**Hand-over after the visit to the vocational training centre**

Their trainees build 1/5-scale radio-controlled cars and want a large position servo to work steering, throttle or brake through a rod. Servos they can buy are thrown away when a gear strips. This one should come apart with hand tools, and the gears should lift out without a press. They want 50 a year at no more than 400 euros each.

**What it must do**
- Peak torque of 2.25 N m from the car's 7.4 V two-cell pack.
- Carry 1.2 kg hung 40.5 mm from the output axis for as long as asked.
- Turn 60 degrees in 0.25 s unloaded, with at least 150 degrees of commanded travel.
- Less than 1 degree of free play at the lever.
- Survive a jammed rod.

**What it must fit**
- The front passes from behind through a 68 x 36 mm opening in a plate. Four M4 bolts stand on 83.5 x 20 mm, between two ribs 92 mm apart.
- The output axis lies on the long centre line, 16.5 mm from the middle of the bolt pattern.
- Rods use 3 mm pins at 16.5, 24.5, 32.5 and 40.5 mm from the axis, and need 8 mm free between lever and case.
- At most 110 mm overall along the output axis, and 270 g.
- The battery lead has an XT30 plug. The receiver has a three-pole plug at 2.54 mm pitch, with 5 V and a 50 Hz command pulse.

The cars run outdoors on dry, dusty ground, up to 35 °C. They aren't washed with the servo in place.

We are a small model-engineering workshop. Moulds can't be paid for at this number, and one fitter does all the assembly.

The designer's answer:

**What the numbers ask of motor and gears**

A lever 40.5 mm long turns 2.25 N m into 56 N at the rod. The same torque at the 16.5 mm hole gives 136 N. The hung load needs 1.2 × 9.81 × 0.0405 = 0.48 N m without a break.

I take a bought 370-size brushed motor: 24.4 mm across, 8,500 rpm free, 20 mN m and 2.5 A at stall. The controller limits it to 2.3 A, also when it is reversed at speed, so it gives 18.4 mN m. With 65% assumed for the gears, the torque needs a ratio of at least 2.25 / (0.0184 × 0.65) = 188. The speed, 40 rpm at the output, allows at most 8,500 / 40 = 212. The window is narrow, and I settle at 188.5.

**Four meshes in a 36 mm opening**

Three meshes would lose less, so 169:1 would do. With 27:11 kept for the last mesh, the other two need about 8.3:1 each. At module 0.6 an 83-tooth wheel is 50 mm across, and the opening is 36 mm. Four meshes fit:

- 10:48 at module 0.4
- 10:40 at module 0.6, twice
- 11:27 at module 1

The largest wheel is 28.2 mm across its tips. The first and third compound gears share one pin, 19 mm from the output. The second compound gear has its own pin, which passes beside the motor pinion into the deck. Both pins are held at both ends, so no compound gear is overhung.

**Where motor and sensor go**

The output axis needs an angle sensor behind it. A motor in that place would push the sensor off the axis, and its shaft couldn't reach the first gear. The motor therefore stands parallel to the output at the far end, behind a 7 mm deck. The sensor sits beside it, and the circuit board lies behind the sensor, cut away round the motor with 0.5 mm to spare.

The sensor could ride on the motor instead, but then the servo wouldn't know its angle at switch-on. A potentiometer on the output does. Its track covers 220 degrees and the stops allow 180.

**A case without moulds**

Three case moulds would take most of a year's turnover of 20,000 euros. Milled aluminium with the same walls weighs about 2.1 times as much as plastic. That turns some 110 g of solid case into 230 g and takes the servo past 270 g. I print the case in PETG, which softens at about 70 °C; PLA softens at about 60 °C, which the motor can pass.

Our printer can't hold bearing and gear centres, and its holes come out 0.2 to 0.3 mm small. Cover and body each get their seats and pin holes milled in one set-up, and two dowels join the centres.

The case is 67 × 35 mm, which leaves 0.5 mm a side in the opening. The ears are 91 mm long between the ribs and 9.5 mm thick. They belong to the gear cover, so the front bearing's load goes into the plate without crossing the seam. Only 1.6 mm of plastic is left outside each mounting hole, because the ribs allow no more.

**Gears that see very different loads**

The last mesh carries 2.25 / 0.0135 = 167 N. Taking 4 for tooth form and notch, the root of the output wheel sees 167 / (6.3 × 1) × 4 = 106 MPa. Aluminium 7075 bears about 160 MPa in fatigue; flank wear on the hard pinion is still to be tested. Steel would make the largest gear 2.8 times as heavy. The wheel and its shaft are one piece, anodised black against wear.

The third mesh carries about 1.02 / 0.012 = 85 N on 5.5 mm of face, or 103 MPa at the root. The pinions of both meshes are case-hardened 16MnCr5. The wheels pressed onto them are 42CrMo4 bar bought at 30 HRC, which saves a heat treatment and serves the price. At the motor the load is only 9 N but the speed is 8,500 rpm, so a brass pinion runs on an acetal wheel.

A hob can't run out beside a larger wheel. Each compound gear is therefore a pinion with a knurled spigot, pressed into its wheel. Pinions are shifted by +0.4 and wheels by −0.4: the pinions are almost free of undercut and the centres stay standard.

**Output shaft, lever and stops**

The shaft runs in two ball bearings, 6803 in front and 6800 behind, 26 mm apart. The front one is pressed onto the shaft and slides into the cover with 0.02 mm of play. Pressed into the cover as well, it would keep the output gear from lifting out by hand. The rod pulls 15 mm in front of the first one, and hardest at the inner hole. That puts 136 × 41 / 26 = 214 N on it, and the gear adds about 135 N. The sum of 349 N compares with a static rating of some 900 N, and presses on the plastic seat with 349 / (26 × 5) = 2.7 MPa.

The lever is printed PETG. The teeth of a fine spline are too small to print well, so the shaft has a hexagon 10 mm across flats and the lever a twelve-point socket, set in steps of 30 degrees. Its 0.04 mm fit is finer than our printer holds and grips over only 2.5 mm, so its finishing and its strength at 2.25 N m have to be worked out. The arm stands 9 mm clear of the case.

A hardened cross pin in the shaft meets two 4 mm pins at 90 degrees either side of neutral. At stall that is 2.25 / 0.0125 = 180 N. The stop pins sit 16 mm deep in the deck and the bosses behind it, because the deck alone would be pressed too hard. The controller keeps 5 degrees short of each stop.

**Heat, electronics and leads**

At the current limit the motor turns 2.3² × 2.96 Ω = 15.7 W into heat in a case without vents. The vents are left out because of the dust. A thermistor glued to the can makes the controller fold the current back from 60 °C and stop at 65 °C. It also stops after 2 s of stall at the current limit. The hung load needs only about 0.5 A, or 0.7 W.

The board takes motor power from the battery lead and the command from the receiver's ribbon. Four sockets, no two alike, prevent wrong plugging. Both leads leave through notches in the end wall, each with a cable tie inside. No wire crosses the moving output.

**Putting it together and opening it again**

1. Press the pins into the cover, which lies on its face, and slide in the output shaft with its front bearing.
2. Slide washers and greased gears onto the pins.
3. Lower the body, with its motor, over them. Four M3 × 30 screws go into threaded inserts.
4. Fit the sensor from behind and turn the output from stop to stop, which centres it. Then tighten its screws.
5. Fit board, plugs, rear cover and lever.

For a gear repair the board and sensor come out first, so that the coupler can be refitted in sight. The three compound gears then lift off by hand, and with the lever off the output gear follows, together with its front bearing. Bearing, cross pin and motor pinion are press fits, which the trainees can't renew with hand tools. Spare output gears therefore come with bearing and cross pin already pressed on, and spare motors with pinion, glued-on thermistor, wires and plug. Two screws and that plug free the whole motor set.

**Check against the brief**

- Peak torque 2.25 N m: calculated at an assumed 65% efficiency, with no reserve; to be tested. Above some 42 °C the winding draws under 2.3 A at 7.4 V and misses it, so a stronger motor is needed.
- 1.2 kg at 40.5 mm: needs 0.48 N m against 0.56 N m rated. The temperature in the closed case is to be tested.
- 60 degrees in 0.25 s: 0.22 s at 45 rpm, before gear drag and run-up, which have 0.03 s left; to be worked out and tested.
- Travel: 170 degrees against 150, but only with pulses of 0.5 to 2.5 ms. The usual 1 to 2 ms give 85, so the controller must be scaled to the buyer's receiver.
- Free play under 1 degree: the last mesh gives 0.06 / 13.5 rad = 0.25 degrees. I estimate 0.7 for the whole gear train. The play in the front bearing's seat lets the shaft tip by 0.03 mm at the lever and 0.015 mm at the gear. At the inner hole that adds at most 0.03 / 16.5 + 0.015 / 13.5 rad = 0.17 degrees, so about 0.9 in all at 20 °C. At 35 °C the plastic seat has grown some 26 × 15 × 0.00005 = 0.02 mm more than the steel bearing. That doubles the seat's share and gives 0.7 + 2 × 0.17 = 1.04 degrees, just over the limit at the inner hole: missed. The seat needs a pressed-in aluminium ring, which isn't in the model yet; to be tested at 35 °C.
- Jammed rod: current limit, 2 s cut-off and thermistor; to be tested. A jam at speed strikes like the stops below and overloads the acetal wheel: missed until that wheel is stronger.
- Opening, ribs, bolts and axis position: met, with 0.5 mm a side.
- Rod holes and 8 mm of room: met, with 9 mm.
- Length along the axis: met, 98.5 mm of 110 from lever screw to rear face.
- Mass: the pieces add up to about 250 g with the case printed 70% full, and about 280 g with it solid, against 270; to be weighed.
- Supply and plugs: met, XT30 and three poles at 2.54 mm.
- Dust and 35 °C: no vents, but the bearings must be ordered with seals, which the parts list lacks, and the seams have no gasket, so water gets in. To be tested.
- Repair with hand tools: met. The compound gears and the output gear lift out by hand, and the motor pinion is changed together with its motor.
- 50 a year at 400 euros: not costed. The printed case, pre-hardened bar and bought motor, bearings and sensor serve it.

The stops have no buffer. A run into one at full speed could reach an estimated 6 N m, which a test must confirm the gears and the stop pins' seats survive. From 32 MPa at stall the acetal wheel's root would go to 85, over its yield of some 65, so a stronger wheel must come first; a buffer at the stops wouldn't help against a jammed rod. There is no brake, so without power only gear friction holds the lever. On throttle or brake the car could then run away: a safe stop without power is missed. Before release a return spring must be added on the car's linkage that pulls the dead lever to throttle shut or brake on. It has to beat the gear friction, which must be measured, and its pull comes off the torque left for the rod, which has no reserve. The spring's force and its place on the linkage have to be worked out on the car, and the model doesn't have it.

design.py (build123d, millimetres) builds the pieces and their assembly, and ends with product, the parts list, where each made piece names the folder of its shop programs. Its other words: bodies: what moves as one, the first standing still; joins: how the copies of a body hold; joints: a tree, each at 0 in the pose drawn; flexible: thin and springy; stops: copies that meet at the end of a range; couples: gears, screws, belts and cables; cables: drawn only; order: each copy with the way it comes from, and how far; show: about six seconds of the product at work; stands: false if it is held, hung or bolted down; mounted: what a wall, door or bench holds; yearly: how many are made in a year; spec: the ratings, loads, sizes and flows of such a product; drives: what moves each axis; tools: tool points with their payload. Part 1 of 2:

FILE: design.py
"""With a printed case: motor, four spur meshes, output shaft, horn, angle sensor and control board.

Case coordinates: x along the case, y down across it, z the depth behind the front (horn) face.
"""
from collections import namedtuple
from math import acos, asin, copysign, cos, degrees, pi, radians, sin, tan

from build123d import *


# ---- Case
CASE_L, CASE_W, CASE_DEPTH = 67, 35, 82
FLANGE_L, FLANGE_AT, FLANGE_T = 91, 17, 9.5
SEAM = FLANGE_AT + FLANGE_T
MOUNT_PITCH, MOUNT_HOLE = (83.5, 20), 4.3  # ISO 273 fine clearance for M4
SCREW_PITCH = (57, 26)
M3_CLEAR, M3_SPOT, M3_HEAD_H, M3_SINK = 3.4, 6, 3, 6.72  # ISO 273, ISO 4762 and ISO 10642
EDGE_R, EDGE_BREAK, LEAD_IN = 0.5, 0.3, 0.4
OPENING_D, KNOCK_OUT_D = 18, 1.5
WALL, DECK_T, COLUMN_R = 2, 7, 3.8
LID_T, LID_RECESS, LIP_W, LIP_H = 3, 1, 1.2, 1.5
LID_AT = CASE_DEPTH - LID_T
BODY_H = LID_AT - SEAM
ROOM_L, ROOM_W = CASE_L - 2 * WALL, CASE_W - 2 * WALL
PRINT_PLAY = 0.2  # a side, where two prints locate each other
INSERT_D, INSERT_L, INSERT_HOLE_L = 4, 6, 8  # M3 heat-set inserts
TAPPING_D, TAPPING_L, TAPPING_PILOT, TAPPING_CLEAR, POST_D = 2.2, 9.5, 1.8, 2.4, 5.4  # ST2.2 screws
CORNERS = [(sx * SCREW_PITCH[0] / 2, sy * SCREW_PITCH[1] / 2) for sx in (-1, 1) for sy in (-1, 1)]


def beside(centre, distance, angle):
    return centre[0] + distance * cos(radians(angle)), centre[1] + distance * sin(radians(angle))


# ---- Gear train: 20 degree involutes; shifts cancel in each mesh
Gear = namedtuple("Gear", "module teeth shift face backlash")
PRESSURE_ANGLE, SHIFT = 20, 0.4
PINION_BACKLASH, WHEEL_BACKLASH = 0.02, 0.04  # off each tooth; with the play on the pins, 0.7 degrees at the horn
MOTOR_PINION = Gear(0.4, 10, SHIFT, 3.5, PINION_BACKLASH)
FIRST_WHEEL = Gear(0.4, 48, -SHIFT, 3, WHEEL_BACKLASH)
FINE_PINION = Gear(0.6, 10, SHIFT, 3.1, PINION_BACKLASH)
SECOND_WHEEL = Gear(0.6, 40, -SHIFT, 2.5, WHEEL_BACKLASH)
THIRD_PINION = FINE_PINION._replace(face=6.3)
THIRD_WHEEL = SECOND_WHEEL._replace(face=5.5)
FINAL_PINION = Gear(1, 11, SHIFT, 6.8, PINION_BACKLASH)
OUTPUT_WHEEL = Gear(1, 27, -SHIFT, 6.5, WHEEL_BACKLASH)
MESHES = [(MOTOR_PINION, FIRST_WHEEL), (FINE_PINION, SECOND_WHEEL), (THIRD_PINION, THIRD_WHEEL), (FINAL_PINION, OUTPUT_WHEEL)]
STEPS = [wheel.teeth / pinion.teeth for pinion, wheel in MESHES]
CENTRES = [wheel.module * (pinion.teeth + wheel.teeth) / 2 for pinion, wheel in MESHES]
RATIO = STEPS[0] * STEPS[1] * STEPS[2] * STEPS[3]
OUTPUT_X = -CASE_L / 2 + 17
MIDDLE_X = OUTPUT_X + CENTRES[3]
OUTPUT_XY, MIDDLE_XY = (OUTPUT_X, 0), (MIDDLE_X, 0)
MOTOR_ANGLE, SECOND_ANGLE = 14.5, -8  # about the middle pin: gear 2's pin passes beside the motor pinion into the deck
MOTOR_XY, SECOND_XY = beside(MIDDLE_XY, CENTRES[0], MOTOR_ANGLE), beside(MIDDLE_XY, CENTRES[2], SECOND_ANGLE)
TIP_ROOM, GEAR_BREAK = 0.5, 0.2
PIN_D, PIN_PRESS_HOLE, PIN_RUN_HOLE, CROSS_PIN_HOLE = 3, 2.97, 3.03, 2.98  # hardened ISO 8734 pins
BUSH_D, BUSH_L, BUSH_PRESS, BUSH_PROUD = 5, 12, 0.03, 0.3  # sintered bush of the final pinion; gear 1 runs against its end
FINE_SEAT_D, FINAL_SEAT_D, KNURL_RISE = 4.8, 8, 0.06  # wheel bores; a spigot is turned to that size, and the knurl raises its crests so much
RELIEF_D, RELIEF_L = 3.15, 2.8  # the third pinion's bore is wider where its wheel squeezes it

# ---- Output bearings (bore, outside, width, inner ring's outside): 6803 and 6800
Bearing = namedtuple("Bearing", "bore outside width ring")
FRONT_BEARING, REAR_BEARING = Bearing(17, 26, 5, 19.9), Bearing(10, 19, 5, 12.9)
SEAT_PRESS, FRONT_SEAT_PLAY, RING_LAND, RING_RELIEF = 0.06, 0.02, 1.5, 0.5  # the rear seat is tight; the front one slides, so that shaft and bearing lift out together
FRONT_JOURNAL_D, REAR_JOURNAL_D = FRONT_BEARING.bore + 0.01, REAR_BEARING.bore - 0.01  # the front one is tight (m5), the rear one slides (g6)
FRONT_BEARING_AT, REAR_BEARING_SUNK, DECK_LIP = 1.5, 1, 2
REAR_BEARING_AT = SEAM + REAR_BEARING_SUNK
FLOOR = FRONT_BEARING_AT + FRONT_BEARING.width

# ---- Depths of the gear stack; END_FLOAT lies at each end of each gear
WASHER_BORE, WASHER_D, WASHER_T, END_FLOAT = 3.2, 7, 0.5, 0.1  # ISO 7089 M3
OUTPUT_WHEEL_AT = FLOOR + 0.4
GEAR3_AT = FLOOR + WASHER_T + END_FLOAT
GEAR1_AT = GEAR3_AT + FINAL_PINION.face + THIRD_WHEEL.face + BUSH_PROUD + END_FLOAT
SECOND_BOSS_D, SECOND_BOSS_TOP = 10, 13
GEAR2_AT = SECOND_BOSS_TOP + WASHER_T + END_FLOAT
SPACER_D, SPACER_L = 5, 4
MIDDLE_PIN_L, MIDDLE_HOLE_L = 30, 5.75  # both pins are tight in the cover and slide into the deck
SECOND_PIN_AT, SECOND_PIN_L, SECOND_HOLE_L = 6, 24, 4.5
DOWEL_D, DOWEL_L, DOWEL_PRESS_HOLE, DOWEL_SLIP_HOLE = 2.5, 8, 2.48, 2.55
DOWELS = [(-6.5, -14.25), (10, 14.25)]
REAM_ROOM = 1  # spare depth under a pin that stands on no floor

# ---- Horn
HORN_ANGLE = 64  # above the long side; neutral is 90
TRAVEL, END_MARGIN = 180, 5  # from stop to stop, and how far short of each the controller keeps
HORN_AT, HORN_T, NOSE_AT = -13, 4, -0.5
HORN_ROOT_D, HORN_TIP_D, HORN_HUB_D = 20.5, 9, 15
HORN_HOLE_D, HORN_FIRST_HOLE, HORN_HOLE_PITCH, HORN_HOLES = 3, 16.5, 8, 4
HORN_REACH = HORN_FIRST_HOLE + (HORN_HOLES - 1) * HORN_HOLE_PITCH
HEX_AF, HEX_CORNER_R, HORN_FLOOR, HUB_GAP = 10, 1.1, 3, 0.25
SOCKET_POINTS, HEX_PLAY, HEX_PRESS, HORN_GRIP_L = 12, 0.04, 0.04, 2.5  # the socket slides on, and is tight only over its last HORN_GRIP_L
HORN_H = NOSE_AT - HUB_GAP - HORN_AT

# ---- Output shaft
HEX_AT = HORN_AT + HORN_FLOOR
HEX_BLANK_D = 11
COLLAR_D, NECK_D = 19, 11.6  # shoulders for the inner rings
SHAFT_END = REAR_BEARING_AT + REAR_BEARING.width
SHAFT_FLOAT = 0.2
TAIL_L = 4.5  # flatted like the sensor's shaft
TAIL_END = SHAFT_END + TAIL_L
HORN_THREAD_D, HORN_THREAD_L, HORN_TAP_DRILL, HORN_DRILL_L = 3, 8.5, 2.5, 11  # M3
CROSS_PIN_AT, CROSS_PIN_L, CROSS_PIN_REACH = 24.3, 18, 13.5
STOP_R, STOP_PIN_D, STOP_PIN_L = 13, 4, 20  # ISO 8740 grooved pins
STOP_SEAT_D, STOP_SEAT_L, STOP_BOSS_H, STOP_ROOM = 3.97, 16, 17.5, 0.5
STOP_ANGLE = 180 - TRAVEL / 2 - degrees(asin((PIN_D + STOP_PIN_D) / 2 / STOP_R))
STOPS = [(OUTPUT_X + STOP_R * cos(radians(STOP_ANGLE)), s * STOP_R * sin(radians(STOP_ANGLE))) for s in (-1, 1)]

# ---- Motor: 370 can, two M3 face holes
MOTOR_D, MOTOR_L, MOTOR_BOSS_D, MOTOR_BOSS_H, MOTOR_PILOT = 24.4, 30.8, 6.45, 1.7, 6.5
MOTOR_SHAFT_D, MOTOR_SHAFT_L, MOTOR_SCREW_PITCH, MOTOR_FACE_T = 2, 10.5, 17, 2.2
MOTOR_KNURL_D = 2.04
TERMINAL_PITCH, TERMINAL_H = 17, 3.5
MOTOR_AT = SEAM + DECK_T
MOTOR_TURN, MOTOR_SPOT_D, MOTOR_SPOT_L = -30, 7.4, 3.5
MOTOR_SCREWS = [beside(MOTOR_XY, s * MOTOR_SCREW_PITCH / 2, MOTOR_TURN + 90) for s in (-1, 1)]
MOTOR_VOLTS, MOTOR_RPM, MOTOR_STALL_NM, MOTOR_STALL_A, EFFICIENCY = 7.4, 8500, 0.02, 2.5, 0.65
CURRENT_LIMIT, SHUNT_OHMS = 2.3, 0.025  # the controller holds the motor to so many amperes
THERMISTOR_W, THERMISTOR_T, THERMISTOR_L, THERMISTOR_AT = 3, 1.6, 4, 6

# ---- Potentiometer: M7 x 0.75 bush, 6 mm shaft flatted to 4.5
POT_D, POT_H, POT_BUSH_D, POT_BUSH_L = 13, 7.5, 7, 5
POT_SHAFT_D, POT_SHAFT_L, POT_FLAT, POT_FLAT_L = 6, 10, 1.5, 4.5
POT_TAB_R, POT_TAB_D, POT_LUG_R, POT_LUG_PITCH, POT_LUG_AT = 5.7, 1.4, 9.5, 3, 6.5
POT_NUT_AF, POT_NUT_T = 10, 2
SHAFT_GAP = 0.5
POT_AT = TAIL_END + SHAFT_GAP + POT_SHAFT_L
COUPLER_L, COUPLER_WALL, COUPLER_SLIT, COUPLER_GRIP = 9, 1.3, 1, 0.2  # its bore is COUPLER_GRIP closer than the shafts: 0.75% of strain

# ---- Sensor holder
HOLDER_T, HOLDER_FLOOR, HOLDER_BORE = 3, 2.5, 15.5
HOLDER_D = REAR_BEARING.outside - 2 * PRINT_PLAY
HOLDER_SCREW_R, HOLDER_PILOT_L, HOLDER_GAP = 12.2, 2, 0.5

# ---- Control board and its sockets
BOARD_AT, BOARD_T = 59, 1.6
BOARD_X, BOARD_W, BOARD_R, BOARD_MOTOR_ROOM = (-24.2, 8), 30, 1, 0.5
BOARD_HOLE_Y, BOARD_RIM = 12.1, 2.9
BOARD_HOLES = [(-21.3, -BOARD_HOLE_Y), (-21.3, BOARD_HOLE_Y), (5.1, -BOARD_HOLE_Y), (1.1, BOARD_HOLE_Y)]
Socket = namedtuple("Socket", "poles pitch length width height offset mated pin hole")
PH3 = Socket(3, 2, 7.9, 4.5, 6, 0.55, 8, 0.5, 0.75)  # JST B3B-PH-K
XH2 = Socket(2, 2.5, 7.4, 5.75, 7, 0.525, 9.8, 0.64, 1)  # JST B2B-XH-A
XH4 = XH2._replace(poles=4, length=12.4)  # JST B4B-XH-A
ZH3 = Socket(3, 1.5, 6, 3.5, 4.5, 0.45, 5.6, 0.5, 0.75)  # JST B3B-ZR
SOCKET_WALL, SOCKET_FLOOR, SOCKET_TAIL, KEY_W = 0.6, 1.6, 3.4, 1
SOCKETS = {"signal": (PH3, -21.3, -4.8), "power": (XH2, -14.9, 0), "motor": (XH4, -3.4, 2.5), "sensor": (ZH3, -21.3, 4.8)}  # each takes only its own plug

# ---- Leads
LEAD_AT, RIBBON_Y, RIBBON_SLOT = 77, -6.2, 1.5
RIBBON_CORE, POWER_CORE = 1.3, 1.6
SENSOR_CORE, THERMISTOR_CORE = 1, 0.9
SLEEVE_D, SLEEVE_OUT, SLEEVE_L = 4, 6, 12
TIE_W, TIE_T = 2.5, 0.8
SERVO_PLUG, POWER_PLUG = (14, 7.9, 2.7), (13.7, 10.2, 5.2)  # JR 2.54 pitch and XT30

UP = (Align.CENTER, Align.CENTER, Align.MIN)
DOWN = (Align.CENTER, Align.CENTER, Align.MAX)


# ---- Sketches and places that several pieces share
def tip_d(gear):
    return gear.module * (gear.teeth + 2 + 2 * gear.shift)


def root_d(gear):
    return tip_d(gear) - 4.5 * gear.module


def half_section(points):
    """A lathe section from (radius, z) corners."""
    with BuildSketch(Plane.XZ) as section:
        with BuildLine():
            Polyline(*points, close=True)
        make_face()
    return section.sketch


def tooth_gaps(gear, z=0):
    """All the gaps of an involute gear on the plane z; a tooth stands on +X."""
    alpha = radians(PRESSURE_ANGLE)
    base, root, out = gear.module * gear.teeth / 2 * cos(alpha), root_d(gear) / 2, tip_d(gear) / 2 + 0.1 * gear.module
    at_base = (pi / 2 - 2 * gear.shift * tan(alpha) + gear.backlash / gear.module) / gear.teeth - (tan(alpha) - alpha)

    def flank(r, side):
        roll = acos(min(base / r, 1))
        angle = at_base + tan(roll) - roll
        return r * cos(angle), side * r * sin(angle)

    start = max(base, root)
    radii = [start + (out - start) * (k / 5) ** 1.5 for k in range(6)]
    with BuildSketch() as gap:
        with BuildLine():
            for side in (-1, 1):
                Spline(*[flank(r, side) for r in radii])
                if base > root:
                    Line(flank(root, side), flank(base, side))
            ThreePointArc(flank(root, -1), (root, 0), flank(root, 1))
            ThreePointArc(flank(out, -1), (out, 0), flank(out, 1))
        make_face()
    with BuildSketch(Plane.XY.offset(z)) as gaps:
        with PolarLocations(0, gear.teeth, start_angle=180 / gear.teeth):
            add(gap.sketch)
    return gaps.sketch


def flatted(d, flat):
    """A round with a flat that faces +X, so far from the axis."""
    with BuildSketch() as outline:
        Circle(d / 2)
        with Locations((flat, 0)):
            Rectangle(d, d, align=(Align.MIN, Align.CENTER), mode=Mode.SUBTRACT)
    return outline.sketch


def twelve_point(across_flats, z):
    """Two hexagons, half a step apart, on the plane z."""
    with BuildSketch() as hexagon:
        RegularPolygon(across_flats / 2, 6, major_radius=False)
        fillet(hexagon.vertices(), HEX_CORNER_R)
    with BuildSketch(Plane.XY.offset(z)) as socket:
        add(hexagon.sketch)
        add(hexagon.sketch, rotation=360 / SOCKET_POINTS)
    return socket.sketch


def on_top(z, *points):
    """Places for holes that go down from the plane z."""
    return [Location((x, y, z)) for x, y in points]


def from_below(*points):
    """Places for holes that go up from the plane z = 0."""
    return [Location((x, y, 0), (180, 0, 0)) for x, y in points]


def pole_offsets(socket):
    return [(k - (socket.poles - 1) / 2) * socket.pitch for k in range(socket.poles)]


# ---- Printed pieces
def make_gear_cover():
    """Front cover with the mounting flange; z = 0 is the front face."""
    with BuildPart() as cover:
        Box(CASE_L, CASE_W, SEAM, align=UP)
        with Locations((0, 0, FLANGE_AT)):
            Box(FLANGE_L, CASE_W, FLANGE_T, align=UP)
        fillet(cover.edges().filter_by(Axis.Z), EDGE_R)
        ends = cover.faces().sort_by(Axis.Z)
        chamfer(ends[0].edges() + ends[-1].edges(), EDGE_BREAK)
        # Gear chamber
        with BuildSketch(Plane.XY.offset(FLOOR)) as chamber:
            for centre, wheel in ((OUTPUT_XY, OUTPUT_WHEEL), (MIDDLE_XY, THIRD_WHEEL), (SECOND_XY, SECOND_WHEEL)):
                with Locations(centre):
                    Circle(tip_d(wheel) / 2 + TIP_ROOM)
            fillet(chamber.vertices().filter_by(lambda v: abs(v.Y) > PIN_D), 2)
        extrude(amount=SEAM - FLOOR, mode=Mode.SUBTRACT)
        with Locations(on_top(SEAM, *STOPS)):
            Hole(STOP_PIN_D / 2 + STOP_ROOM, STOP_PIN_L - STOP_SEAT_L + STOP_ROOM)
        # Boss for gear 2
        with Locations(on_top(FLOOR, SECOND_XY)):
            Cone(SECOND_BOSS_D / 2 + 1, SECOND_BOSS_D / 2, SECOND_BOSS_TOP - FLOOR, align=UP)
        with Locations(on_top(SECOND_BOSS_TOP, SECOND_XY)):
            CounterSinkHole(PIN_PRESS_HOLE / 2, PIN_PRESS_HOLE / 2 + LEAD_IN, SECOND_BOSS_TOP - SECOND_PIN_AT, 90)
        # Seats of the front bearing and the middle pin
        with Locations(on_top(FLOOR, (OUTPUT_X, 0))):
            seat = (FRONT_BEARING.outside + FRONT_SEAT_PLAY) / 2
            CounterSinkHole(seat, seat + LEAD_IN, FRONT_BEARING.width, 90)
            Hole(FRONT_BEARING.outside / 2 - RING_LAND, FRONT_BEARING.width + RING_RELIEF)
        with Locations(on_top(FLOOR, (MIDDLE_X, 0))):
            CounterSinkHole(PIN_PRESS_HOLE / 2, PIN_PRESS_HOLE / 2 + LEAD_IN, FLOOR - FRONT_BEARING_AT, 90)
        with Locations(on_top(SEAM, *DOWELS)):
            CounterSinkHole(DOWEL_SLIP_HOLE / 2, DOWEL_SLIP_HOLE / 2 + EDGE_BREAK, DOWEL_L / 2 + REAM_ROOM, 90)
        # Holes of the front face
        with Locations(from_below((OUTPUT_X, 0))):
            Hole(OPENING_D / 2, FLOOR)
        with Locations(from_below((MIDDLE_X, 0))):
            Hole(KNOCK_OUT_D / 2, FLOOR)
        with Locations(from_below(*CORNERS)):
            CounterBoreHole(M3_CLEAR / 2, M3_SPOT / 2, M3_HEAD_H, SEAM)
        # Mounting holes, eased at the front of the ears
        with Locations(Plane.XY.offset(FLANGE_AT).reverse()):
            with GridLocations(*MOUNT_PITCH, 2, 2):
                CounterSinkHole(MOUNT_HOLE / 2, MOUNT_HOLE / 2 + EDGE_BREAK, FLANGE_T, 90)
    return cover.part


def make_body():
    """Motor and board housing."""
    holder_screws = [(OUTPUT_X + s * HOLDER_SCREW_R, 0) for s in (-1, 1)]
    holder_top, board_top = POT_AT - HOLDER_T - SEAM, BOARD_AT - SEAM
    pilot_top = SHAFT_END - SEAM + DECK_LIP + HOLDER_PILOT_L
    with BuildPart() as body:
        Box(CASE_L, CASE_W, BODY_H, align=UP)
        fillet(body.edges().filter_by(Axis.Z), EDGE_R)
        chamfer(body.edges().group_by(Axis.Z)[0], EDGE_BREAK)
        # Room behind the deck, with a screw column in each corner
        with BuildSketch(Plane.XY.offset(DECK_T)):
            Rectangle(ROOM_L, ROOM_W)
            with GridLocations(SCREW_PITCH[0] + COLUMN_R, SCREW_PITCH[1] + COLUMN_R, 2, 2):
                RectangleRounded(3 * COLUMN_R, 3 * COLUMN_R, COLUMN_R, mode=Mode.SUBTRACT)
        extrude(amount=BODY_H - DECK_T, mode=Mode.SUBTRACT)
        # Posts for the board, each tied to its wall
        with BuildSketch(Plane.XY.offset(DECK_T)):
            for x, y in BOARD_HOLES:
                with Locations((x, y + copysign(WALL / 4, y))):
                    SlotCenterToCenter(WALL / 2, POST_D, rotation=90)
        extrude(amount=board_top - DECK_T)
        with Locations(on_top(board_top, *BOARD_HOLES)):
            CounterSinkHole(TAPPING_PILOT / 2, TAPPING_PILOT / 2 + EDGE_BREAK, TAPPING_L, 90)
        # Posts and pilot ring for the sensor holder
        with Locations(on_top(DECK_T, *holder_screws)):
            Cylinder(POST_D / 2 + EDGE_BREAK, holder_top - DECK_T, align=UP)
        with Locations((OUTPUT_X, 0, DECK_T)):
            Cylinder(REAR_BEARING.outside / 2 + WALL, pilot_top - DECK_T, align=UP)
        with Locations(on_top(holder_top, *holder_screws)):
            CounterSinkHole(TAPPING_PILOT / 2, TAPPING_PILOT / 2 + EDGE_BREAK, holder_top - DECK_T, 90)
        # Bosses for the stop pins
        with BuildSketch(Plane.XY.offset(DECK_T)):
            with Locations(STOPS):
                Circle(STOP_PIN_D / 2 + WALL)
            with Locations((OUTPUT_X, 0)):
                Circle(REAR_BEARING.outside / 2 + 2 * PRINT_PLAY, mode=Mode.SUBTRACT)
        extrude(amount=STOP_BOSS_H - DECK_T)
        # The holder's tube passes between its posts into the pilot
        for top, depth in ((holder_top, holder_top - pilot_top), (pilot_top, HOLDER_PILOT_L)):
            with Locations(on_top(top, OUTPUT_XY)):
                CounterSinkHole(HOLDER_D / 2 + PRINT_PLAY, HOLDER_D / 2 + PRINT_PLAY + EDGE_BREAK, depth, 90)
        # Seat of the rear bearing, open to the gears
        with Locations(from_below(OUTPUT_XY)):
            seat = (REAR_BEARING.outside - SEAT_PRESS) / 2
            CounterSinkHole(seat, seat + EDGE_BREAK, SHAFT_END - SEAM, 90)
            Hole(REAR_BEARING.outside / 2 - RING_LAND, pilot_top)
        # Motor pilot, and screws whose heads and washers lie under the first wheel
        with Locations(on_top(DECK_T, MOTOR_XY)):
            CounterSinkHole(MOTOR_PILOT / 2, MOTOR_PILOT / 2 + LEAD_IN, DECK_T, 90)
        with Locations(from_below(*MOTOR_SCREWS)):
            CounterBoreHole(M3_CLEAR / 2, MOTOR_SPOT_D / 2, MOTOR_SPOT_L, DECK_T)
        # Gear pins, stop pins and dowels
        for places, d, depth in (([MIDDLE_XY], PIN_RUN_HOLE, MIDDLE_HOLE_L), ([SECOND_XY], PIN_RUN_HOLE, SECOND_HOLE_L),
                                 (STOPS, STOP_SEAT_D, STOP_SEAT_L), (DOWELS, DOWEL_PRESS_HOLE, DOWEL_L / 2)):
            with Locations(from_below(*places)):
                CounterSinkHole(d / 2, d / 2 + EDGE_BREAK, depth, 90)
        # Inserts at both ends of the columns
        with Locations(from_below(*CORNERS) + on_top(BODY_H, *CORNERS)):
            CounterSinkHole(INSERT_D / 2, INSERT_D / 2 + EDGE_BREAK, INSERT_HOLE_L, 90)
        # Notches for the two leads
        with BuildSketch(Plane.YZ.offset(-CASE_L / 2)):
            with Locations((0, LEAD_AT - SEAM + SLEEVE_D / 2)):
                SlotCenterToCenter(SLEEVE_D, SLEEVE_D, rotation=90)
            with Locations((RIBBON_Y, LEAD_AT - SEAM - RIBBON_SLOT / 2)):
                Rectangle(3 * RIBBON_CORE + 2 * PRINT_PLAY, SLEEVE_D, align=(Align.CENTER, Align.MIN))
        extrude(amount=WALL, mode=Mode.SUBTRACT)
    return body.part


def make_rear_cover():
    """z = 0 is the rear face, and y runs up across the case. Its shape is"""
    with BuildPart() as lid:
        Box(CASE_L, CASE_W, LID_T, align=UP)
        fillet(lid.edges().filter_by(Axis.Z), EDGE_R)
        chamfer(lid.edges().group_by(Axis.Z)[0], EDGE_BREAK)
        # Lips that lie between the columns
        with BuildSketch(Plane.XY.offset(LID_T)):
            with GridLocations(0, ROOM_W - 2 * PRINT_PLAY - LIP_W, 1, 2):
                Rectangle(SCREW_PITCH[0] - 2 * (COLUMN_R + PRINT_PLAY), LIP_W)
        extrude(amount=LIP_H)
        chamfer(lid.edges().group_by(Axis.Z)[-1], EDGE_BREAK)
        # Room for the cable ties
        with BuildSketch(Plane.XY.offset(LID_T)):
            RectangleRounded(ROOM_L, SCREW_PITCH[1] - 2 * COLUMN_R, 1)
        extrude(amount=-LID_RECESS, mode=Mode.SUBTRACT)
        # Tongue that closes the ribbon's notch
        with Locations((-CASE_L / 2 + WALL / 2, -RIBBON_Y, LID_T)):
            Box(WALL, 3 * RIBBON_CORE, LID_AT - LEAD_AT - RIBBON_SLOT / 2, align=UP)
        with Locations(from_below(*CORNERS)):
            CounterSinkHole(M3_CLEAR / 2, M3_SINK / 2, LID_T, 90)
    return lid.part


def make_horn():
    """z = 0 is the outer face; the arm points along +X."""
    root, tip = HORN_ROOT_D / 2, HORN_TIP_D / 2
    flank = acos((root - tip) / HORN_REACH)
    a, b = (root * cos(flank), root * sin(flank)), (HORN_REACH + tip * cos(flank), tip * sin(flank))
    with BuildPart() as horn:
        with BuildSketch():
            with BuildLine():
                ThreePointArc(a, (-root, 0), (a[0], -a[1]))
                Line((a[0], -a[1]), (b[0], -b[1]))
                ThreePointArc((b[0], -b[1]), (HORN_REACH + tip, 0), b)
                Line(b, a)
            make_face()
        extrude(amount=HORN_T)
        chamfer(horn.edges().group_by(Axis.Z)[0], EDGE_BREAK)
        Cylinder(HORN_HUB_D / 2, HORN_H, align=UP)
        # Twelve-point socket: it sets on the hexagon in steps of 30 degrees
        extrude(twelve_point(HEX_AF - HEX_PRESS, HORN_FLOOR), amount=HORN_GRIP_L, mode=Mode.SUBTRACT)
        extrude(twelve_point(HEX_AF + HEX_PLAY, HORN_FLOOR + HORN_GRIP_L), amount=HORN_H, mode=Mode.SUBTRACT)
        chamfer(horn.edges().group_by(Axis.Z)[-1], LEAD_IN)
        Hole(M3_CLEAR / 2)
        with Locations([(HORN_FIRST_HOLE + k * HORN_HOLE_PITCH, 0) for k in range(HORN_HOLES)]):
            Hole(HORN_HOLE_D / 2)
    return horn.part


def make_sensor_holder():
    """Carries the potentiometer on z = 0; its tube enters the pilot behind the rear bearing"""
    height = POT_AT - SHAFT_END - DECK_LIP - HOLDER_GAP
    with BuildPart() as holder:
        with BuildSketch():
            SlotCenterToCenter(2 * HOLDER_SCREW_R, POST_D - PRINT_PLAY)
            Circle(HOLDER_D / 2)
        extrude(amount=HOLDER_T)
        Cylinder(HOLDER_D / 2, height, align=UP)
        chamfer(holder.edges().group_by(Axis.Z)[-1], EDGE_BREAK)
        with Locations((0, 0, height)):
            Hole(HOLDER_BORE / 2, height - HOLDER_FLOOR)
        with Locations(from_below((0, 0))):
            CounterSinkHole((POT_BUSH_D + PRINT_PLAY) / 2, POT_BUSH_D / 2 + LEAD_IN, HOLDER_FLOOR, 90)
        with Locations((0, -POT_TAB_R)):
            Hole((POT_TAB_D + PRINT_PLAY) / 2, HOLDER_FLOOR)
        with GridLocations(2 * HOLDER_SCREW_R, 0, 2, 1):
            Hole(TAPPING_CLEAR / 2, HOLDER_T)
    return holder.part


def make_sensor_coupler():
    """Slit sleeve whose two jaws press the shafts of output and sensor onto its flat, so that it has no play and yields to an offset"""
    bore, flat = POT_SHAFT_D - COUPLER_GRIP, POT_FLAT - COUPLER_GRIP / 2
    with BuildPart() as coupler:
        with BuildSketch():
            add(flatted(bore + 2 * COUPLER_WALL, flat + COUPLER_WALL))
            add(flatted(bore, flat), mode=Mode.SUBTRACT)
        extrude(amount=COUPLER_L)
        chamfer([edge for end in coupler.faces().filter_by(Axis.Z) for edge in end.inner_wires()[0].edges()], EDGE_BREAK)
        Box(POT_SHAFT_D, COUPLER_SLIT, COUPLER_L, align=(Align.MAX, Align.CENTER, Align.MIN), mode=Mode.SUBTRACT)
    return coupler.part


# ---- Turned and hobbed pieces
def wheel_section(gear, bore):
    r, b, t, c, w = tip_d(gear) / 2, bore / 2, GEAR_BREAK, EDGE_BREAK, gear.face
    return [(b + c, 0), (r - t, 0), (r, t), (r, w - t), (r - t, w), (b + c, w), (b, w - c), (b, c)]


def pinion_section(gear, bore, seat, seat_l, relieved=False):
    r, b, s, t, c, w = tip_d(gear) / 2, bore / 2, (seat + KNURL_RISE) / 2, GEAR_BREAK, EDGE_BREAK, gear.face
    end = w + seat_l
    mouth = [(RELIEF_D / 2, end), (RELIEF_D / 2, end - RELIEF_L), (b, end - RELIEF_L)] if relieved else [(b + c, end), (b, end - c)]
    return [(b + c, 0), (r - t, 0), (r, t), (r, w - t), (r - t, w), (s, w), (s, end - c), (s - c, end), *mouth, (b, c)]


def cut_gear(gear, section):
    with BuildPart() as part:
        revolve(half_section(section), Axis.Z)
        extrude(tooth_gaps(gear), amount=gear.face, mode=Mode.SUBTRACT)
    return part.part


def make_motor_pinion():
    return cut_gear(MOTOR_PINION, wheel_section(MOTOR_PINION, MOTOR_SHAFT_D))


def make_first_wheel():
    return cut_gear(FIRST_WHEEL, wheel_section(FIRST_WHEEL, FINE_SEAT_D))


def make_second_wheel():
    return cut_gear(SECOND_WHEEL, wheel_section(SECOND_WHEEL, FINE_SEAT_D))


def make_third_wheel():
    return cut_gear(THIRD_WHEEL, wheel_section(THIRD_WHEEL, FINAL_SEAT_D))


def make_fine_pinion():
    """Bronze pinion of gear 1, which runs straight on the middle pin, with a knurled spigot for its wheel."""
    return cut_gear(FINE_PINION, pinion_section(FINE_PINION, PIN_RUN_HOLE, FINE_SEAT_D, FIRST_WHEEL.face))


def make_third_pinion():
    """Hardened pinion of gear 2, whose ground bore runs greased on the hardened second pin, with a knurled spigot for its wheel."""
    return cut_gear(THIRD_PINION, pinion_section(THIRD_PINION, PIN_RUN_HOLE, FINE_SEAT_D, SECOND_WHEEL.face, relieved=True))


def make_final_pinion():
    """Hardened pinion of gear 3, with a bore for a bush and a knurled spigot for its wheel."""
    return cut_gear(FINAL_PINION, pinion_section(FINAL_PINION, BUSH_D, FINAL_SEAT_D, THIRD_WHEEL.face))


def output_section():
    """Outline of the output shaft from the horn end to the sensor end."""
    c, tip, rear = EDGE_BREAK, tip_d(OUTPUT_WHEEL) / 2, OUTPUT_WHEEL_AT + OUTPUT_WHEEL.face
    hexagon, front, neck, journal = HEX_BLANK_D / 2, FRONT_JOURNAL_D / 2, NECK_D / 2, REAR_JOURNAL_D / 2
    shoulder, tail = REAR_BEARING_AT - SHAFT_FLOAT, POT_SHAFT_D / 2
    return [(hexagon - 3 * c, HEX_AT), (hexagon, HEX_AT + 3 * c), (hexagon, NOSE_AT), (front - c, NOSE_AT), (front, NOSE_AT + c),
            (front, FLOOR), (COLLAR_D / 2, FLOOR), (COLLAR_D / 2, OUTPUT_WHEEL_AT), (tip - c, OUTPUT_WHEEL_AT), (tip, OUTPUT_WHEEL_AT + c),
            (tip, rear - c), (tip - c, rear), (neck, rear), (neck, shoulder), (journal, shoulder), (journal, SHAFT_END - c), (journal - c, SHAFT_END),
            (tail, SHAFT_END), (tail, TAIL_END - c), (tail - c, TAIL_END)]


def make_output_gear():
    """Output wheel and shaft in one; z is the depth in the case, and the horn points along +X."""
    with BuildPart() as shaft:
        revolve(half_section([(0, HEX_AT), *output_section(), (0, TAIL_END)]), Axis.Z)
        extrude(tooth_gaps(OUTPUT_WHEEL, OUTPUT_WHEEL_AT), amount=OUTPUT_WHEEL.face, mode=Mode.SUBTRACT)
        with BuildSketch(Plane.XY.offset(HEX_AT)):
            Circle(HEX_BLANK_D)
            RegularPolygon(HEX_AF / 2, 6, major_radius=False, mode=Mode.SUBTRACT)
        extrude(amount=NOSE_AT - HEX_AT, mode=Mode.SUBTRACT)
        with Locations(Location((0, 0, HEX_AT), (180, 0, 0))):
            Hole(HORN_TAP_DRILL / 2, HORN_DRILL_L)
            CounterSinkHole(HORN_THREAD_D / 2, HORN_THREAD_D / 2 + EDGE_BREAK, HORN_THREAD_L, 90)
        # The tail's flat is square to the horn, so that neutral is the middle of the sensor's track
        with Locations((0, -POT_FLAT, SHAFT_END)):
            Box(POT_SHAFT_D, POT_SHAFT_D, TAIL_L, align=(Align.CENTER, Align.MAX, Align.MIN), mode=Mode.SUBTRACT)
        with Locations(Location((0, -NECK_D / 2, CROSS_PIN_AT), (90, 0, 0))):
            CounterSinkHole(CROSS_PIN_HOLE / 2, CROSS_PIN_HOLE / 2 + LEAD_IN, NECK_D + 1, 90)
    return shaft.part


def board_outline():
    with BuildSketch() as outline:
        with Locations((sum(BOARD_X) / 2, 0)):
            Rectangle(BOARD_X[1] - BOARD_X[0], BOARD_W)
        with Locations(MOTOR_XY):
            Circle(MOTOR_D / 2 + BOARD_MOTOR_ROOM, mode=Mode.SUBTRACT)
        with Locations((BOARD_HOLES[-1][0] + BOARD_RIM, 0)):
            Rectangle(MOTOR_D, BOARD_W, align=Align.MIN, mode=Mode.SUBTRACT)
        fillet(outline.vertices(), BOARD_R)
    return outline.sketch


def make_control_board():
    """The bare board, in the case's x and y"""
    with BuildPart() as board:
        extrude(board_outline(), amount=BOARD_T)
        with Locations(BOARD_HOLES):
            Hole(TAPPING_CLEAR / 2)
        for socket, x, y in SOCKETS.values():
            with Locations([(x, y + pole) for pole in pole_offsets(socket)]):
                Hole(socket.hole / 2)
    return board.part


# ---- Bought parts
def make_cap_screw(length):
    """ISO 4762 M3."""
    with BuildPart() as screw:
        Cylinder(2.75, M3_HEAD_H, align=UP)
        chamfer(screw.edges().group_by(Axis.Z)[-1], 0.25)
        Cylinder(1.5, length, align=DOWN)
        chamfer(screw.edges().group_by(Axis.Z)[0], 0.35)
        with BuildSketch(Plane.XY.offset(M3_HEAD_H)):
            RegularPolygon(1.25, 6, major_radius=False)
        extrude(amount=-1.65, mode=Mode.SUBTRACT)
    return screw.part


def make_lid_screw():
    """ISO 10642 M3 x 8."""
    with BuildPart() as screw:
        revolve(half_section([(0, 0), (M3_SINK / 2, 0), (1.5, -1.86), (1.5, -7.7), (1.2, -8), (0, -8)]), Axis.Z)
        with BuildSketch():
            RegularPolygon(1, 6, major_radius=False)
        extrude(amount=-1.3, mode=Mode.SUBTRACT)
    return screw.part


def make_tapping_screw(length):
    """ST2.2 pan head."""
    r = TAPPING_D / 2
    with BuildPart() as screw:
        revolve(half_section([(0, 1.83), (1.4, 1.83), (2.1, 1.06), (2.1, 0), (r, 0), (r, 1.76 - length), (0.2, -length), (0, -length)]), Axis.Z)
        with BuildSketch(Plane.XY.offset(1.83)):
            Rectangle(2, 0.5)
            Rectangle(0.5, 2)
        extrude(amount=-1, mode=Mode.SUBTRACT)
    return screw.part


def make_ring(bore, outside, height, align=UP):
    """Washer, spacer, insert, bush or sleeve."""
    with BuildPart() as ring:
        Cylinder(outside / 2, height, align=align)
        Hole(bore / 2)
    return ring.part


def make_pin(d, length):
    """ISO 2338 or ISO 8734."""
    with BuildPart() as pin:
        Cylinder(d / 2, length, align=UP)
        chamfer(pin.edges().filter_by(GeomType.CIRCLE), d / 10)
    return pin.part


def make_stop_pin():
    """ISO 8740; its three grooves have raised crests that bite into the seat, which are left off"""
    with BuildPart() as pin:
        add(make_pin(STOP_PIN_D, STOP_PIN_L))
        with BuildSketch():
            with PolarLocations(STOP_PIN_D / 2, 3):
                Rectangle(0.4, 0.4, rotation=45)
        extrude(amount=STOP_PIN_L, mode=Mode.SUBTRACT)
    return pin.part


def make_bearing_ring(bearing, outer):
    bore, outside = (bearing.ring + 0.4, bearing.outside) if outer else (bearing.bore, bearing.ring)
    with BuildPart() as ring:
        Cylinder(outside / 2, bearing.width, align=UP)
        if outer:
            chamfer(ring.edges().filter_by(GeomType.CIRCLE), 0.3)
        Hole(bore / 2)
    return ring.part


def make_motor():
    """Can, magnets, bushes and terminals; z = 0 is the mounting face, and the shaft points to -z."""
    with BuildPart() as motor:
        Cylinder(MOTOR_D / 2, MOTOR_L, align=UP)
        fillet(motor.edges().group_by(Axis.Z)[0], 1)
        with Locations((0, 0, -MOTOR_BOSS_H)):
            Cylinder(MOTOR_BOSS_D / 2, MOTOR_L + 2 * MOTOR_BOSS_H, align=UP)
        with Locations((0, 0, MOTOR_L)):
            with GridLocations(0, TERMINAL_PITCH, 1, 2):
                Box(2, 0.5, TERMINAL_H, align=UP)
        can = MOTOR_D / 2 - 0.8
        revolve(half_section([(0, MOTOR_FACE_T), (can, MOTOR_FACE_T), (can, 5), (8.3, 5), (8.3, 23), (can, 23), (can, MOTOR_L - 2), (0, MOTOR_L - 2)]), Axis.Z, mode=Mode.SUBTRACT)
        Hole(MOTOR_SHAFT_D / 2 + 0.02)
        with GridLocations(0, MOTOR_SCREW_PITCH, 1, 2):
            Hole(1.5, MOTOR_FACE_T)
    return motor.part


def make_motor_rotor():
    """Shaft with its knurled end, armature and commutator."""
    r, knurl, end = MOTOR_SHAFT_D / 2, MOTOR_KNURL_D / 2, -MOTOR_SHAFT_L
    with BuildPart() as rotor:
        revolve(half_section([(0, end), (r - 0.2, end), (knurl, end + 0.3), (knurl, end + 3.5), (r, end + 3.5), (r, MOTOR_FACE_T + 0.1), (2, MOTOR_FACE_T + 0.1), (2, 4), (6.5, 4), (8, 6),
                              (8, 21), (6.5, 23), (2.2, 23), (2.2, MOTOR_L - 2.1), (r, MOTOR_L - 2.1), (r, MOTOR_L + 1.5), (0, MOTOR_L + 1.5)]), Axis.Z)
    return rotor.part


def make_thermistor():
    """The bead in its bed of heat-conducting epoxy; the origin lies on the motor's axis."""
    with BuildPart() as bead:
        with BuildSketch():
            with Locations((0, -MOTOR_D / 2)):
                RectangleRounded(THERMISTOR_W, 2 * THERMISTOR_T, 1)
            Circle(MOTOR_D / 2, mode=Mode.SUBTRACT)
        extrude(amount=THERMISTOR_L)
    return bead.part


def make_potentiometer():
    """z = 0 is the mounting face; the bush points to -z and the lugs to -x."""
    with BuildPart() as pot:
        Cylinder(POT_D / 2, POT_H, align=UP)
        chamfer(pot.edges().group_by(Axis.Z)[-1], 0.5)
        Cylinder(POT_BUSH_D / 2, POT_BUSH_L, align=DOWN)
        with Locations((0, POT_TAB_R)):
            Cylinder(POT_TAB_D / 2, 2, align=DOWN)
        with Locations((-POT_LUG_R, 0, POT_LUG_AT)):
            with GridLocations(0, POT_LUG_PITCH, 1, 3):
                Box(5, 1.6, 0.4, align=(Align.MIN, Align.CENTER, Align.CENTER))
        with Locations((0, 0, -POT_BUSH_L)):
            Hole(POT_SHAFT_D / 2 + 0.02, POT_BUSH_L + 2)
        with Locations((0, 0, 2)):
            Cylinder(5, 2, align=UP, mode=Mode.SUBTRACT)
    return pot.part


def make_potentiometer_shaft():
    """Shaft and wiper disc; the flat faces +X."""
    with BuildPart() as shaft:
        with Locations((0, 0, -POT_SHAFT_L)):
            Cylinder(POT_SHAFT_D / 2, POT_SHAFT_L + 3, align=UP)
        with Locations((POT_FLAT, 0, -POT_SHAFT_L)):
            Box(POT_SHAFT_D, POT_SHAFT_D, POT_FLAT_L, align=(Align.MIN, Align.CENTER, Align.MIN), mode=Mode.SUBTRACT)
        chamfer(shaft.edges().group_by(Axis.Z)[0], 0.5)
        with Locations((0, 0, 2.05)):
            Cylinder(4.7, 1.9, align=UP)
    return shaft.part


def make_potentiometer_nut():
    with BuildPart() as nut:
        with BuildSketch():
            RegularPolygon(POT_NUT_AF / 2, 6, major_radius=False)
            Circle(POT_BUSH_D / 2, mode=Mode.SUBTRACT)
        extrude(amount=POT_NUT_T)
    return nut.part


def plug_outline(socket):
    """The plug's body with its key, which is also the socket's cavity."""
    with BuildSketch(Plane.XY.offset(SOCKET_FLOOR)) as outline:
        with Locations((0, -socket.offset)):
            Rectangle(socket.length - 2 * SOCKET_WALL, socket.width - 2 * SOCKET_WALL)
            Rectangle(KEY_W, socket.width / 2, align=(Align.CENTER, Align.MIN))
    return outline.sketch


def make_socket(socket):
    """Shrouded header; z = 0 is the board's top, the origin the middle of the row of pins."""
    with BuildPart() as header:
        with Locations((0, -socket.offset)):
            Box(socket.length, socket.width, socket.height, align=UP)
        extrude(plug_outline(socket), amount=socket.height, mode=Mode.SUBTRACT)
        with Locations([(x, 0, -SOCKET_TAIL) for x in pole_offsets(socket)]):
            Cylinder(socket.pin / 2, SOCKET_TAIL + socket.height - 1, align=UP)
    return header.part


def make_plug(socket):
    """Keyed crimp housing, in its socket's coordinates."""
    with BuildPart() as plug:
        extrude(plug_outline(socket), amount=socket.height - SOCKET_FLOOR)
        with Locations((0, -socket.offset, socket.height)):
            Box(socket.length, socket.width - SOCKET_WALL, socket.mated - socket.height, align=UP)
        with Locations([(x, 0) for x in pole_offsets(socket)]):
            Hole(socket.pin / 2, socket.height - 0.5)
    return plug.part


def make_cable_tie(wide, thick):
    """Drawn tight round a lead of that section; the head points to -y."""
    with BuildPart() as tie:
        with BuildSketch():
            RectangleRounded(wide + 2 * TIE_T, thick + 2 * TIE_T, thick / 2 + TIE_T - 0.01)
            with Locations((0, -thick / 2 - TIE_T / 2)):
                Rectangle(3.4, 3, align=(Align.CENTER, Align.MAX))
            if wide > thick:
                SlotOverall(wide, thick, mode=Mode.SUBTRACT)
            else:
                Circle(thick / 2, mode=Mode.SUBTRACT)
        extrude(amount=TIE_W)
    return tie.part


def make_outer_plug(size, poles, pitch, contact):
    """Keyed plug lying on z = 0; the lead enters at x = 0 and the contacts face +X."""
    length, width, height = size
    with BuildPart() as plug:
        Box(length, width, height, align=(Align.MIN, Align.CENTER, Align.MIN))
        along = plug.edges().filter_by(Axis.X)
        chamfer(along.group_by(Axis.Z)[-1] if poles == 3 else along.group_by(Axis.Y)[-1], height / 4)
        with Locations(Plane.YZ.offset(length)):
            with Locations((0, height / 2)):
                with GridLocations(pitch, 0, poles, 1):
                    Hole(contact / 2, length / 2)
    return plug.part


# ---- Places
AXIS_Z = CASE_W / 2
CASE = Location((0, 0, AXIS_Z), (-90, 0, 0))


def at(x, y, depth, turn=0):
    """A piece whose z points to the rear."""
    return CASE * Location((x, y, depth), (0, 0, turn))


def facing_front(x, y, depth):
    """A piece whose z points to the front."""
    return CASE * Location((x, y, depth), (180, 0, 0))


def point(x, y, depth):
    return [x, depth, AXIS_Z - y]


def way(x, y, depth):
    return [x, depth, -y]


def meshed(gear, other, other_turn, towards):
    """The turn at which gear meshes with other; towards is its direction from other."""
    return towards + 180 + 180 / gear.teeth - (other_turn - towards) * other.teeth / gear.teeth


OUTPUT_TURN = -HORN_ANGLE
SENSOR_TURN = OUTPUT_TURN - 90  # the flat faces the lugs at neutral
BOARD_TOP = BOARD_AT + BOARD_T
END_WALL = -CASE_L / 2
ALONG_LEAD = Location((0, 0, 0), (0, 90, 90))


# ---- Leads: each core is a list of (point, direction)
def core(d, colour, stations):
    return {"d": d, "finish": f"{colour} plastic", "through": [["case", list(p), list(Vector(t).normalized())] for p, t in stations]}


def outside_run(path, offset):
    """One core of a flat lead along (point, roll) rows; it stands on edge at roll 0 and lies flat at 90."""
    points, stations = [Vector(p) for p, _ in path], []
    for k, (_, roll) in enumerate(path):
        heading = Vector(-1, 0, 0) if k == 0 else Vector(0, -1, 0) if k == len(path) - 1 else (points[k + 1] - points[k - 1]).normalized()
        flat = Vector(0, 0, 1).cross(heading).normalized()
        across = heading.cross(flat) * cos(radians(roll)) - flat * sin(radians(roll))
        stations.append((points[k] - across * offset, heading))
    return stations


def from_plug(name, pole):
    socket, x, y = SOCKETS[name]
    return point(x, y + pole_offsets(socket)[pole], BOARD_TOP + socket.mated), way(0, 0, 1)


def arch(pole, end, crest):
    """From a pole of the motor's plug, over the depth crest and forward again to the point end."""
    start, back = from_plug("motor", pole)
    first, last = (Vector(x, crest, z) for x, _, z in (start, end))
    across, bend = (last - first).normalized(), crest - start[1]
    return [(start, back), (first + across * bend, across), (last - across * bend, across), (end, way(0, 0, -1))]


RIBBON_PATH = [(point(END_WALL - 2, RIBBON_Y, LEAD_AT), 0), ((-53, 76, 22.5), 0), ((-69, 74.5, 19), 5), ((-80, 72, 14.5), 20), ((-89, 65, 9.5), 45),
               ((-100, 46.5, 3), 80), ((-107, 22, SERVO_PLUG[2] / 2), 90), ((-109, -5, SERVO_PLUG[2] / 2), 90)]
POWER_PATH = [(point(END_WALL - SLEEVE_OUT - 1, 0, LEAD_AT), 0), ((-49, 76, AXIS_Z), 0), ((-66, 70.5, 17), 10), ((-82.5, 65, 15), 10), ((-101.5, 58.5, 9), 10),
              ((-118, 45, 4), 50), ((-127, 25, POWER_PLUG[2] / 2), 90), ((-129, 5, POWER_PLUG[2] / 2), 90)]


def leads():
    cores, out, forward = [], way(-1, 0, 0), way(0, 0, -1)
    for pole, colour in enumerate(("brown", "red", "orange")):
        y = (pole - 1) * RIBBON_CORE
        cores.append(core(RIBBON_CORE, colour, [from_plug("signal", pole), (point(END_WALL + 5, RIBBON_Y + y, LEAD_AT), out), *outside_run(RIBBON_PATH, y)]))
    for pole, colour in enumerate(("black", "red")):
        y = (pole - 0.5) * POWER_CORE
        cores.append(core(POWER_CORE, colour, [from_plug("power", pole), (point(-21.5, y * 1.3, LEAD_AT), out), (point(END_WALL + 7, y, LEAD_AT), out), *outside_run(POWER_PATH, y)]))
    # Motor, thermistor and sensor wires
    for pole, colour in enumerate(("red", "black")):
        terminal = beside(MOTOR_XY, (pole - 0.5) * TERMINAL_PITCH, MOTOR_TURN + 90)
        cores.append(core(POWER_CORE, colour, arch(pole, point(*terminal, MOTOR_AT + MOTOR_L + TERMINAL_H), LEAD_AT - 1)))
    for pole in (2, 3):
        x, y = MOTOR_XY[0] + (pole - 2.5) * 1.2 * THERMISTOR_CORE, MOTOR_XY[1] - (MOTOR_D + THERMISTOR_T) / 2
        cores.append(core(THERMISTOR_CORE, "white", [*arch(pole, point(x, y, BOARD_TOP + XH4.mated), LEAD_AT + 1), (point(x, y, MOTOR_AT + THERMISTOR_AT + THERMISTOR_L), forward)]))
    for pole, colour in enumerate(("red", "yellow", "black")):
        (x, depth, z), _ = start = from_plug("sensor", pole)
        y, lug, run = AXIS_Z - z, (pole - 1) * POT_LUG_PITCH, END_WALL + 3.5
        bend = (x - run) / 2
        cores.append(core(SENSOR_CORE, colour, [start, (point(x - bend, y, depth + bend), out), (point(run, y, depth), forward),
                                                (point(run, lug, POT_AT + POT_LUG_AT + 4), forward), (point(OUTPUT_X - POT_LUG_R, lug, POT_AT + POT_LUG_AT), way(1, 0, 0))]))
    return cores

if __name__ == "__main__":
    insert, washer = make_ring(3, INSERT_D, INSERT_L, DOWN), make_ring(WASHER_BORE, WASHER_D, WASHER_T)
    case_screw, motor_screw, lid_screw = make_cap_screw(30), make_cap_screw(6), make_lid_screw()
    tapping_screw = make_tapping_screw(TAPPING_L)
    thrust_washer, stop_pin, dowel = make_ring(WASHER_BORE, WASHER_D, WASHER_T), make_stop_pin(), make_pin(DOWEL_D, DOWEL_L)
    on_board = {name: at(x, y, BOARD_TOP, 90) for name, (_, x, y) in SOCKETS.items()}
    output = at(OUTPUT_X, 0, 0, OUTPUT_TURN)
    assembly = Compound(children=[
        at(0, 0, 0) * make_gear_cover(),  # Gear cover-1
        at(0, 0, SEAM) * make_body(),  # Body-1
        facing_front(0, 0, CASE_DEPTH) * make_rear_cover(),  # Rear cover-1
        *[facing_front(x, y, M3_HEAD_H) * case_screw for x, y in CORNERS],  # Case screw
        *[facing_front(x, y, SEAM) * insert for x, y in CORNERS],  # Insert
        *[at(x, y, LID_AT) * insert for x, y in CORNERS],  # Insert
        *[at(x, y, CASE_DEPTH) * lid_screw for x, y in CORNERS],  # Rear screw
        *[at(x, y, SEAM - DOWEL_L / 2) * dowel for x, y in DOWELS],  # Dowel
        *[at(x, y, SEAM + STOP_SEAT_L - STOP_PIN_L) * stop_pin for x, y in STOPS],  # Stop pin
        output * make_output_gear(),  # Output gear-1
        output * Location((0, CROSS_PIN_L - CROSS_PIN_REACH, CROSS_PIN_AT), (90, 0, 0)) * make_pin(PIN_D, CROSS_PIN_L),  # Cross pin-1
        at(OUTPUT_X, 0, HORN_AT, OUTPUT_TURN) * make_horn(),  # Horn-1
        at(OUTPUT_X, 0, HORN_AT - WASHER_T) * make_ring(WASHER_BORE, WASHER_D, WASHER_T),  # Horn washer-1
        facing_front(OUTPUT_X, 0, HORN_AT - WASHER_T) * make_cap_screw(10),  # Horn screw-1
        at(OUTPUT_X, 0, FRONT_BEARING_AT) * make_bearing_ring(FRONT_BEARING, True),  # Front bearing outer-1
        at(OUTPUT_X, 0, FRONT_BEARING_AT) * make_bearing_ring(FRONT_BEARING, False),  # Front bearing inner-1
        at(OUTPUT_X, 0, REAR_BEARING_AT) * make_bearing_ring(REAR_BEARING, True),  # Rear bearing outer-1
        at(OUTPUT_X, 0, REAR_BEARING_AT) * make_bearing_ring(REAR_BEARING, False),  # Rear bearing inner-1
        at(MIDDLE_X, 0, FRONT_BEARING_AT) * make_pin(PIN_D, MIDDLE_PIN_L),  # Middle pin-1
        at(*SECOND_XY, SECOND_PIN_AT) * make_pin(PIN_D, SECOND_PIN_L),  # Second pin-1
        *[at(*centre, depth) * thrust_washer for centre, depth in ((MIDDLE_XY, FLOOR), (SECOND_XY, SECOND_BOSS_TOP), (MIDDLE_XY, SEAM - WASHER_T))],  # Thrust washer
        at(*SECOND_XY, SEAM - SPACER_L) * make_ring(WASHER_BORE, SPACER_D, SPACER_L),  # Gear spacer-1
        at(MIDDLE_X, 0, GEAR3_AT, meshed(FINAL_PINION, OUTPUT_WHEEL, OUTPUT_TURN, 0)) * make_final_pinion(),  # Final pinion-1
        at(MIDDLE_X, 0, GEAR1_AT - END_FLOAT - BUSH_L) * make_ring(PIN_RUN_HOLE, BUSH_D + BUSH_PRESS, BUSH_L),  # Pinion bush-1
        at(MIDDLE_X, 0, GEAR3_AT + FINAL_PINION.face) * make_third_wheel(),  # Third wheel-1
        at(MIDDLE_X, 0, GEAR1_AT) * make_fine_pinion(),  # Fine pinion-1
        at(MIDDLE_X, 0, GEAR1_AT + FINE_PINION.face) * make_first_wheel(),  # First wheel-1
        at(*SECOND_XY, GEAR2_AT, meshed(THIRD_PINION, THIRD_WHEEL, 0, SECOND_ANGLE)) * make_third_pinion(),  # Third pinion-1
        at(*SECOND_XY, GEAR2_AT + THIRD_PINION.face, meshed(SECOND_WHEEL, FINE_PINION, 0, SECOND_ANGLE)) * make_second_wheel(),  # Second wheel-1
        at(*MOTOR_XY, MOTOR_AT - MOTOR_SHAFT_L, meshed(MOTOR_PINION, FIRST_WHEEL, 0, MOTOR_ANGLE)) * make_motor_pinion(),  # Motor pinion-1
        at(*MOTOR_XY, MOTOR_AT, MOTOR_TURN) * make_motor(),  # Motor-1
        at(*MOTOR_XY, MOTOR_AT) * make_motor_rotor(),  # Motor rotor-1
        at(*MOTOR_XY, MOTOR_AT + THERMISTOR_AT) * make_thermistor(),  # Motor thermistor-1
        *[facing_front(x, y, SEAM + MOTOR_SPOT_L) * washer for x, y in MOTOR_SCREWS],  # Motor washer
        *[facing_front(x, y, SEAM + MOTOR_SPOT_L - WASHER_T) * motor_screw for x, y in MOTOR_SCREWS],  # Motor screw
        facing_front(OUTPUT_X, 0, POT_AT) * make_sensor_holder(),  # Sensor holder-1
        *[at(OUTPUT_X + s * HOLDER_SCREW_R, 0, POT_AT) * tapping_screw for s in (-1, 1)],  # Holder screw
        at(OUTPUT_X, 0, POT_AT) * make_potentiometer(),  # Potentiometer-1
        at(OUTPUT_X, 0, POT_AT, SENSOR_TURN) * make_potentiometer_shaft(),  # Potentiometer shaft-1
        at(OUTPUT_X, 0, TAIL_END + (SHAFT_GAP - COUPLER_L) / 2, SENSOR_TURN) * make_sensor_coupler(),  # Sensor coupler-1
        facing_front(OUTPUT_X, 0, POT_AT - HOLDER_FLOOR) * make_potentiometer_nut(),  # Potentiometer nut-1
        at(0, 0, BOARD_AT) * make_control_board(),  # Control board-1
        *[at(x, y, BOARD_TOP) * tapping_screw for x, y in BOARD_HOLES],  # Board screw
        on_board["signal"] * make_socket(PH3),  # PH socket-1
        on_board["signal"] * make_plug(PH3),  # PH plug-1
        on_board["power"] * make_socket(XH2),  # XH socket-1
        on_board["power"] * make_plug(XH2),  # XH plug-1
        on_board["motor"] * make_socket(XH4),  # Motor socket-1
        on_board["motor"] * make_plug(XH4),  # Motor plug-1
        on_board["sensor"] * make_socket(ZH3),  # ZH socket-1
        on_board["sensor"] * make_plug(ZH3),  # ZH plug-1
        at(END_WALL - SLEEVE_OUT, 0, LEAD_AT) * ALONG_LEAD * make_ring(2 * POWER_CORE, SLEEVE_D, SLEEVE_L),  # Lead sleeve-1
        at(END_WALL + WALL, 0, LEAD_AT) * ALONG_LEAD * make_cable_tie(SLEEVE_D, SLEEVE_D),  # Power lead tie-1
        at(END_WALL + WALL, RIBBON_Y, LEAD_AT) * ALONG_LEAD * make_cable_tie(3 * RIBBON_CORE, RIBBON_CORE),  # Signal lead tie-1
        Location((*RIBBON_PATH[-1][0][:2], 0), (0, 0, -90)) * make_outer_plug(SERVO_PLUG, 3, 2.54, 1),  # Servo plug-1
        Location((*POWER_PATH[-1][0][:2], 0), (0, 0, -90)) * make_outer_plug(POWER_PLUG, 2, 5, 2),  # Power plug-1
    ])


def copies(name, first, last):
    return [f"{name}-{k}" for k in range(first, last + 1)]


def hinge(name, body, centre, **more):
    return {"name": name, "type": "hinge", "on": "case", "moves": body, "at": point(*centre, SEAM / 2), "axis": REAR, **more}


def put(names, side, travel):
    return {"put": [names] if isinstance(names, str) else names, "from": side, "travel": travel}


REAR, FRONT = way(0, 0, 1), way(0, 0, -1)
RANGE = [HORN_ANGLE - 90 - TRAVEL / 2, HORN_ANGLE - 90 + TRAVEL / 2]
STALL_NM = round(MOTOR_STALL_NM * CURRENT_LIMIT / MOTOR_STALL_A * RATIO * EFFICIENCY, 2)
CONNECTORS = ("PH", "XH", "Motor", "ZH")
MOTOR = "brushed DC motor 370, 7.4 V, 8500 rpm, 20 mNm and 2.5 A at stall, knurled 2 mm shaft"
POTENTIOMETER = "servo potentiometer 5k linear, 220 deg, 2 mNm, 13 mm, M7x0.75 bush, 6 mm shaft whose flat faces the lugs at mid-track"
PAYLOAD_KG = 1.2
ROD_HOLE = point(OUTPUT_X + HORN_REACH * cos(radians(OUTPUT_TURN)), HORN_REACH * sin(radians(OUTPUT_TURN)), HORN_AT + HORN_T / 2)
ROD_WAY = way(-sin(radians(OUTPUT_TURN)), cos(radians(OUTPUT_TURN)), 0)

product = {
    "name": "3D printed",
    "yearly": 50,
    "pieces": {
        "Gear cover": {"folder": "gear_cover", "material": "PETG", "finish": "#f04a3c plastic"},
        "Body": {"folder": "body", "material": "PETG", "finish": "#f04a3c plastic"},
        "Rear cover": {"folder": "rear_cover", "material": "PETG", "finish": "#f04a3c plastic"},
        "Horn": {"folder": "horn", "material": "PETG", "finish": "black plastic"},
        "Sensor holder": {"folder": "sensor_holder", "material": "PETG", "finish": "black plastic"},
        "Sensor coupler": {"folder": "sensor_coupler", "material": "PETG", "finish": "black plastic", "flexible": True},
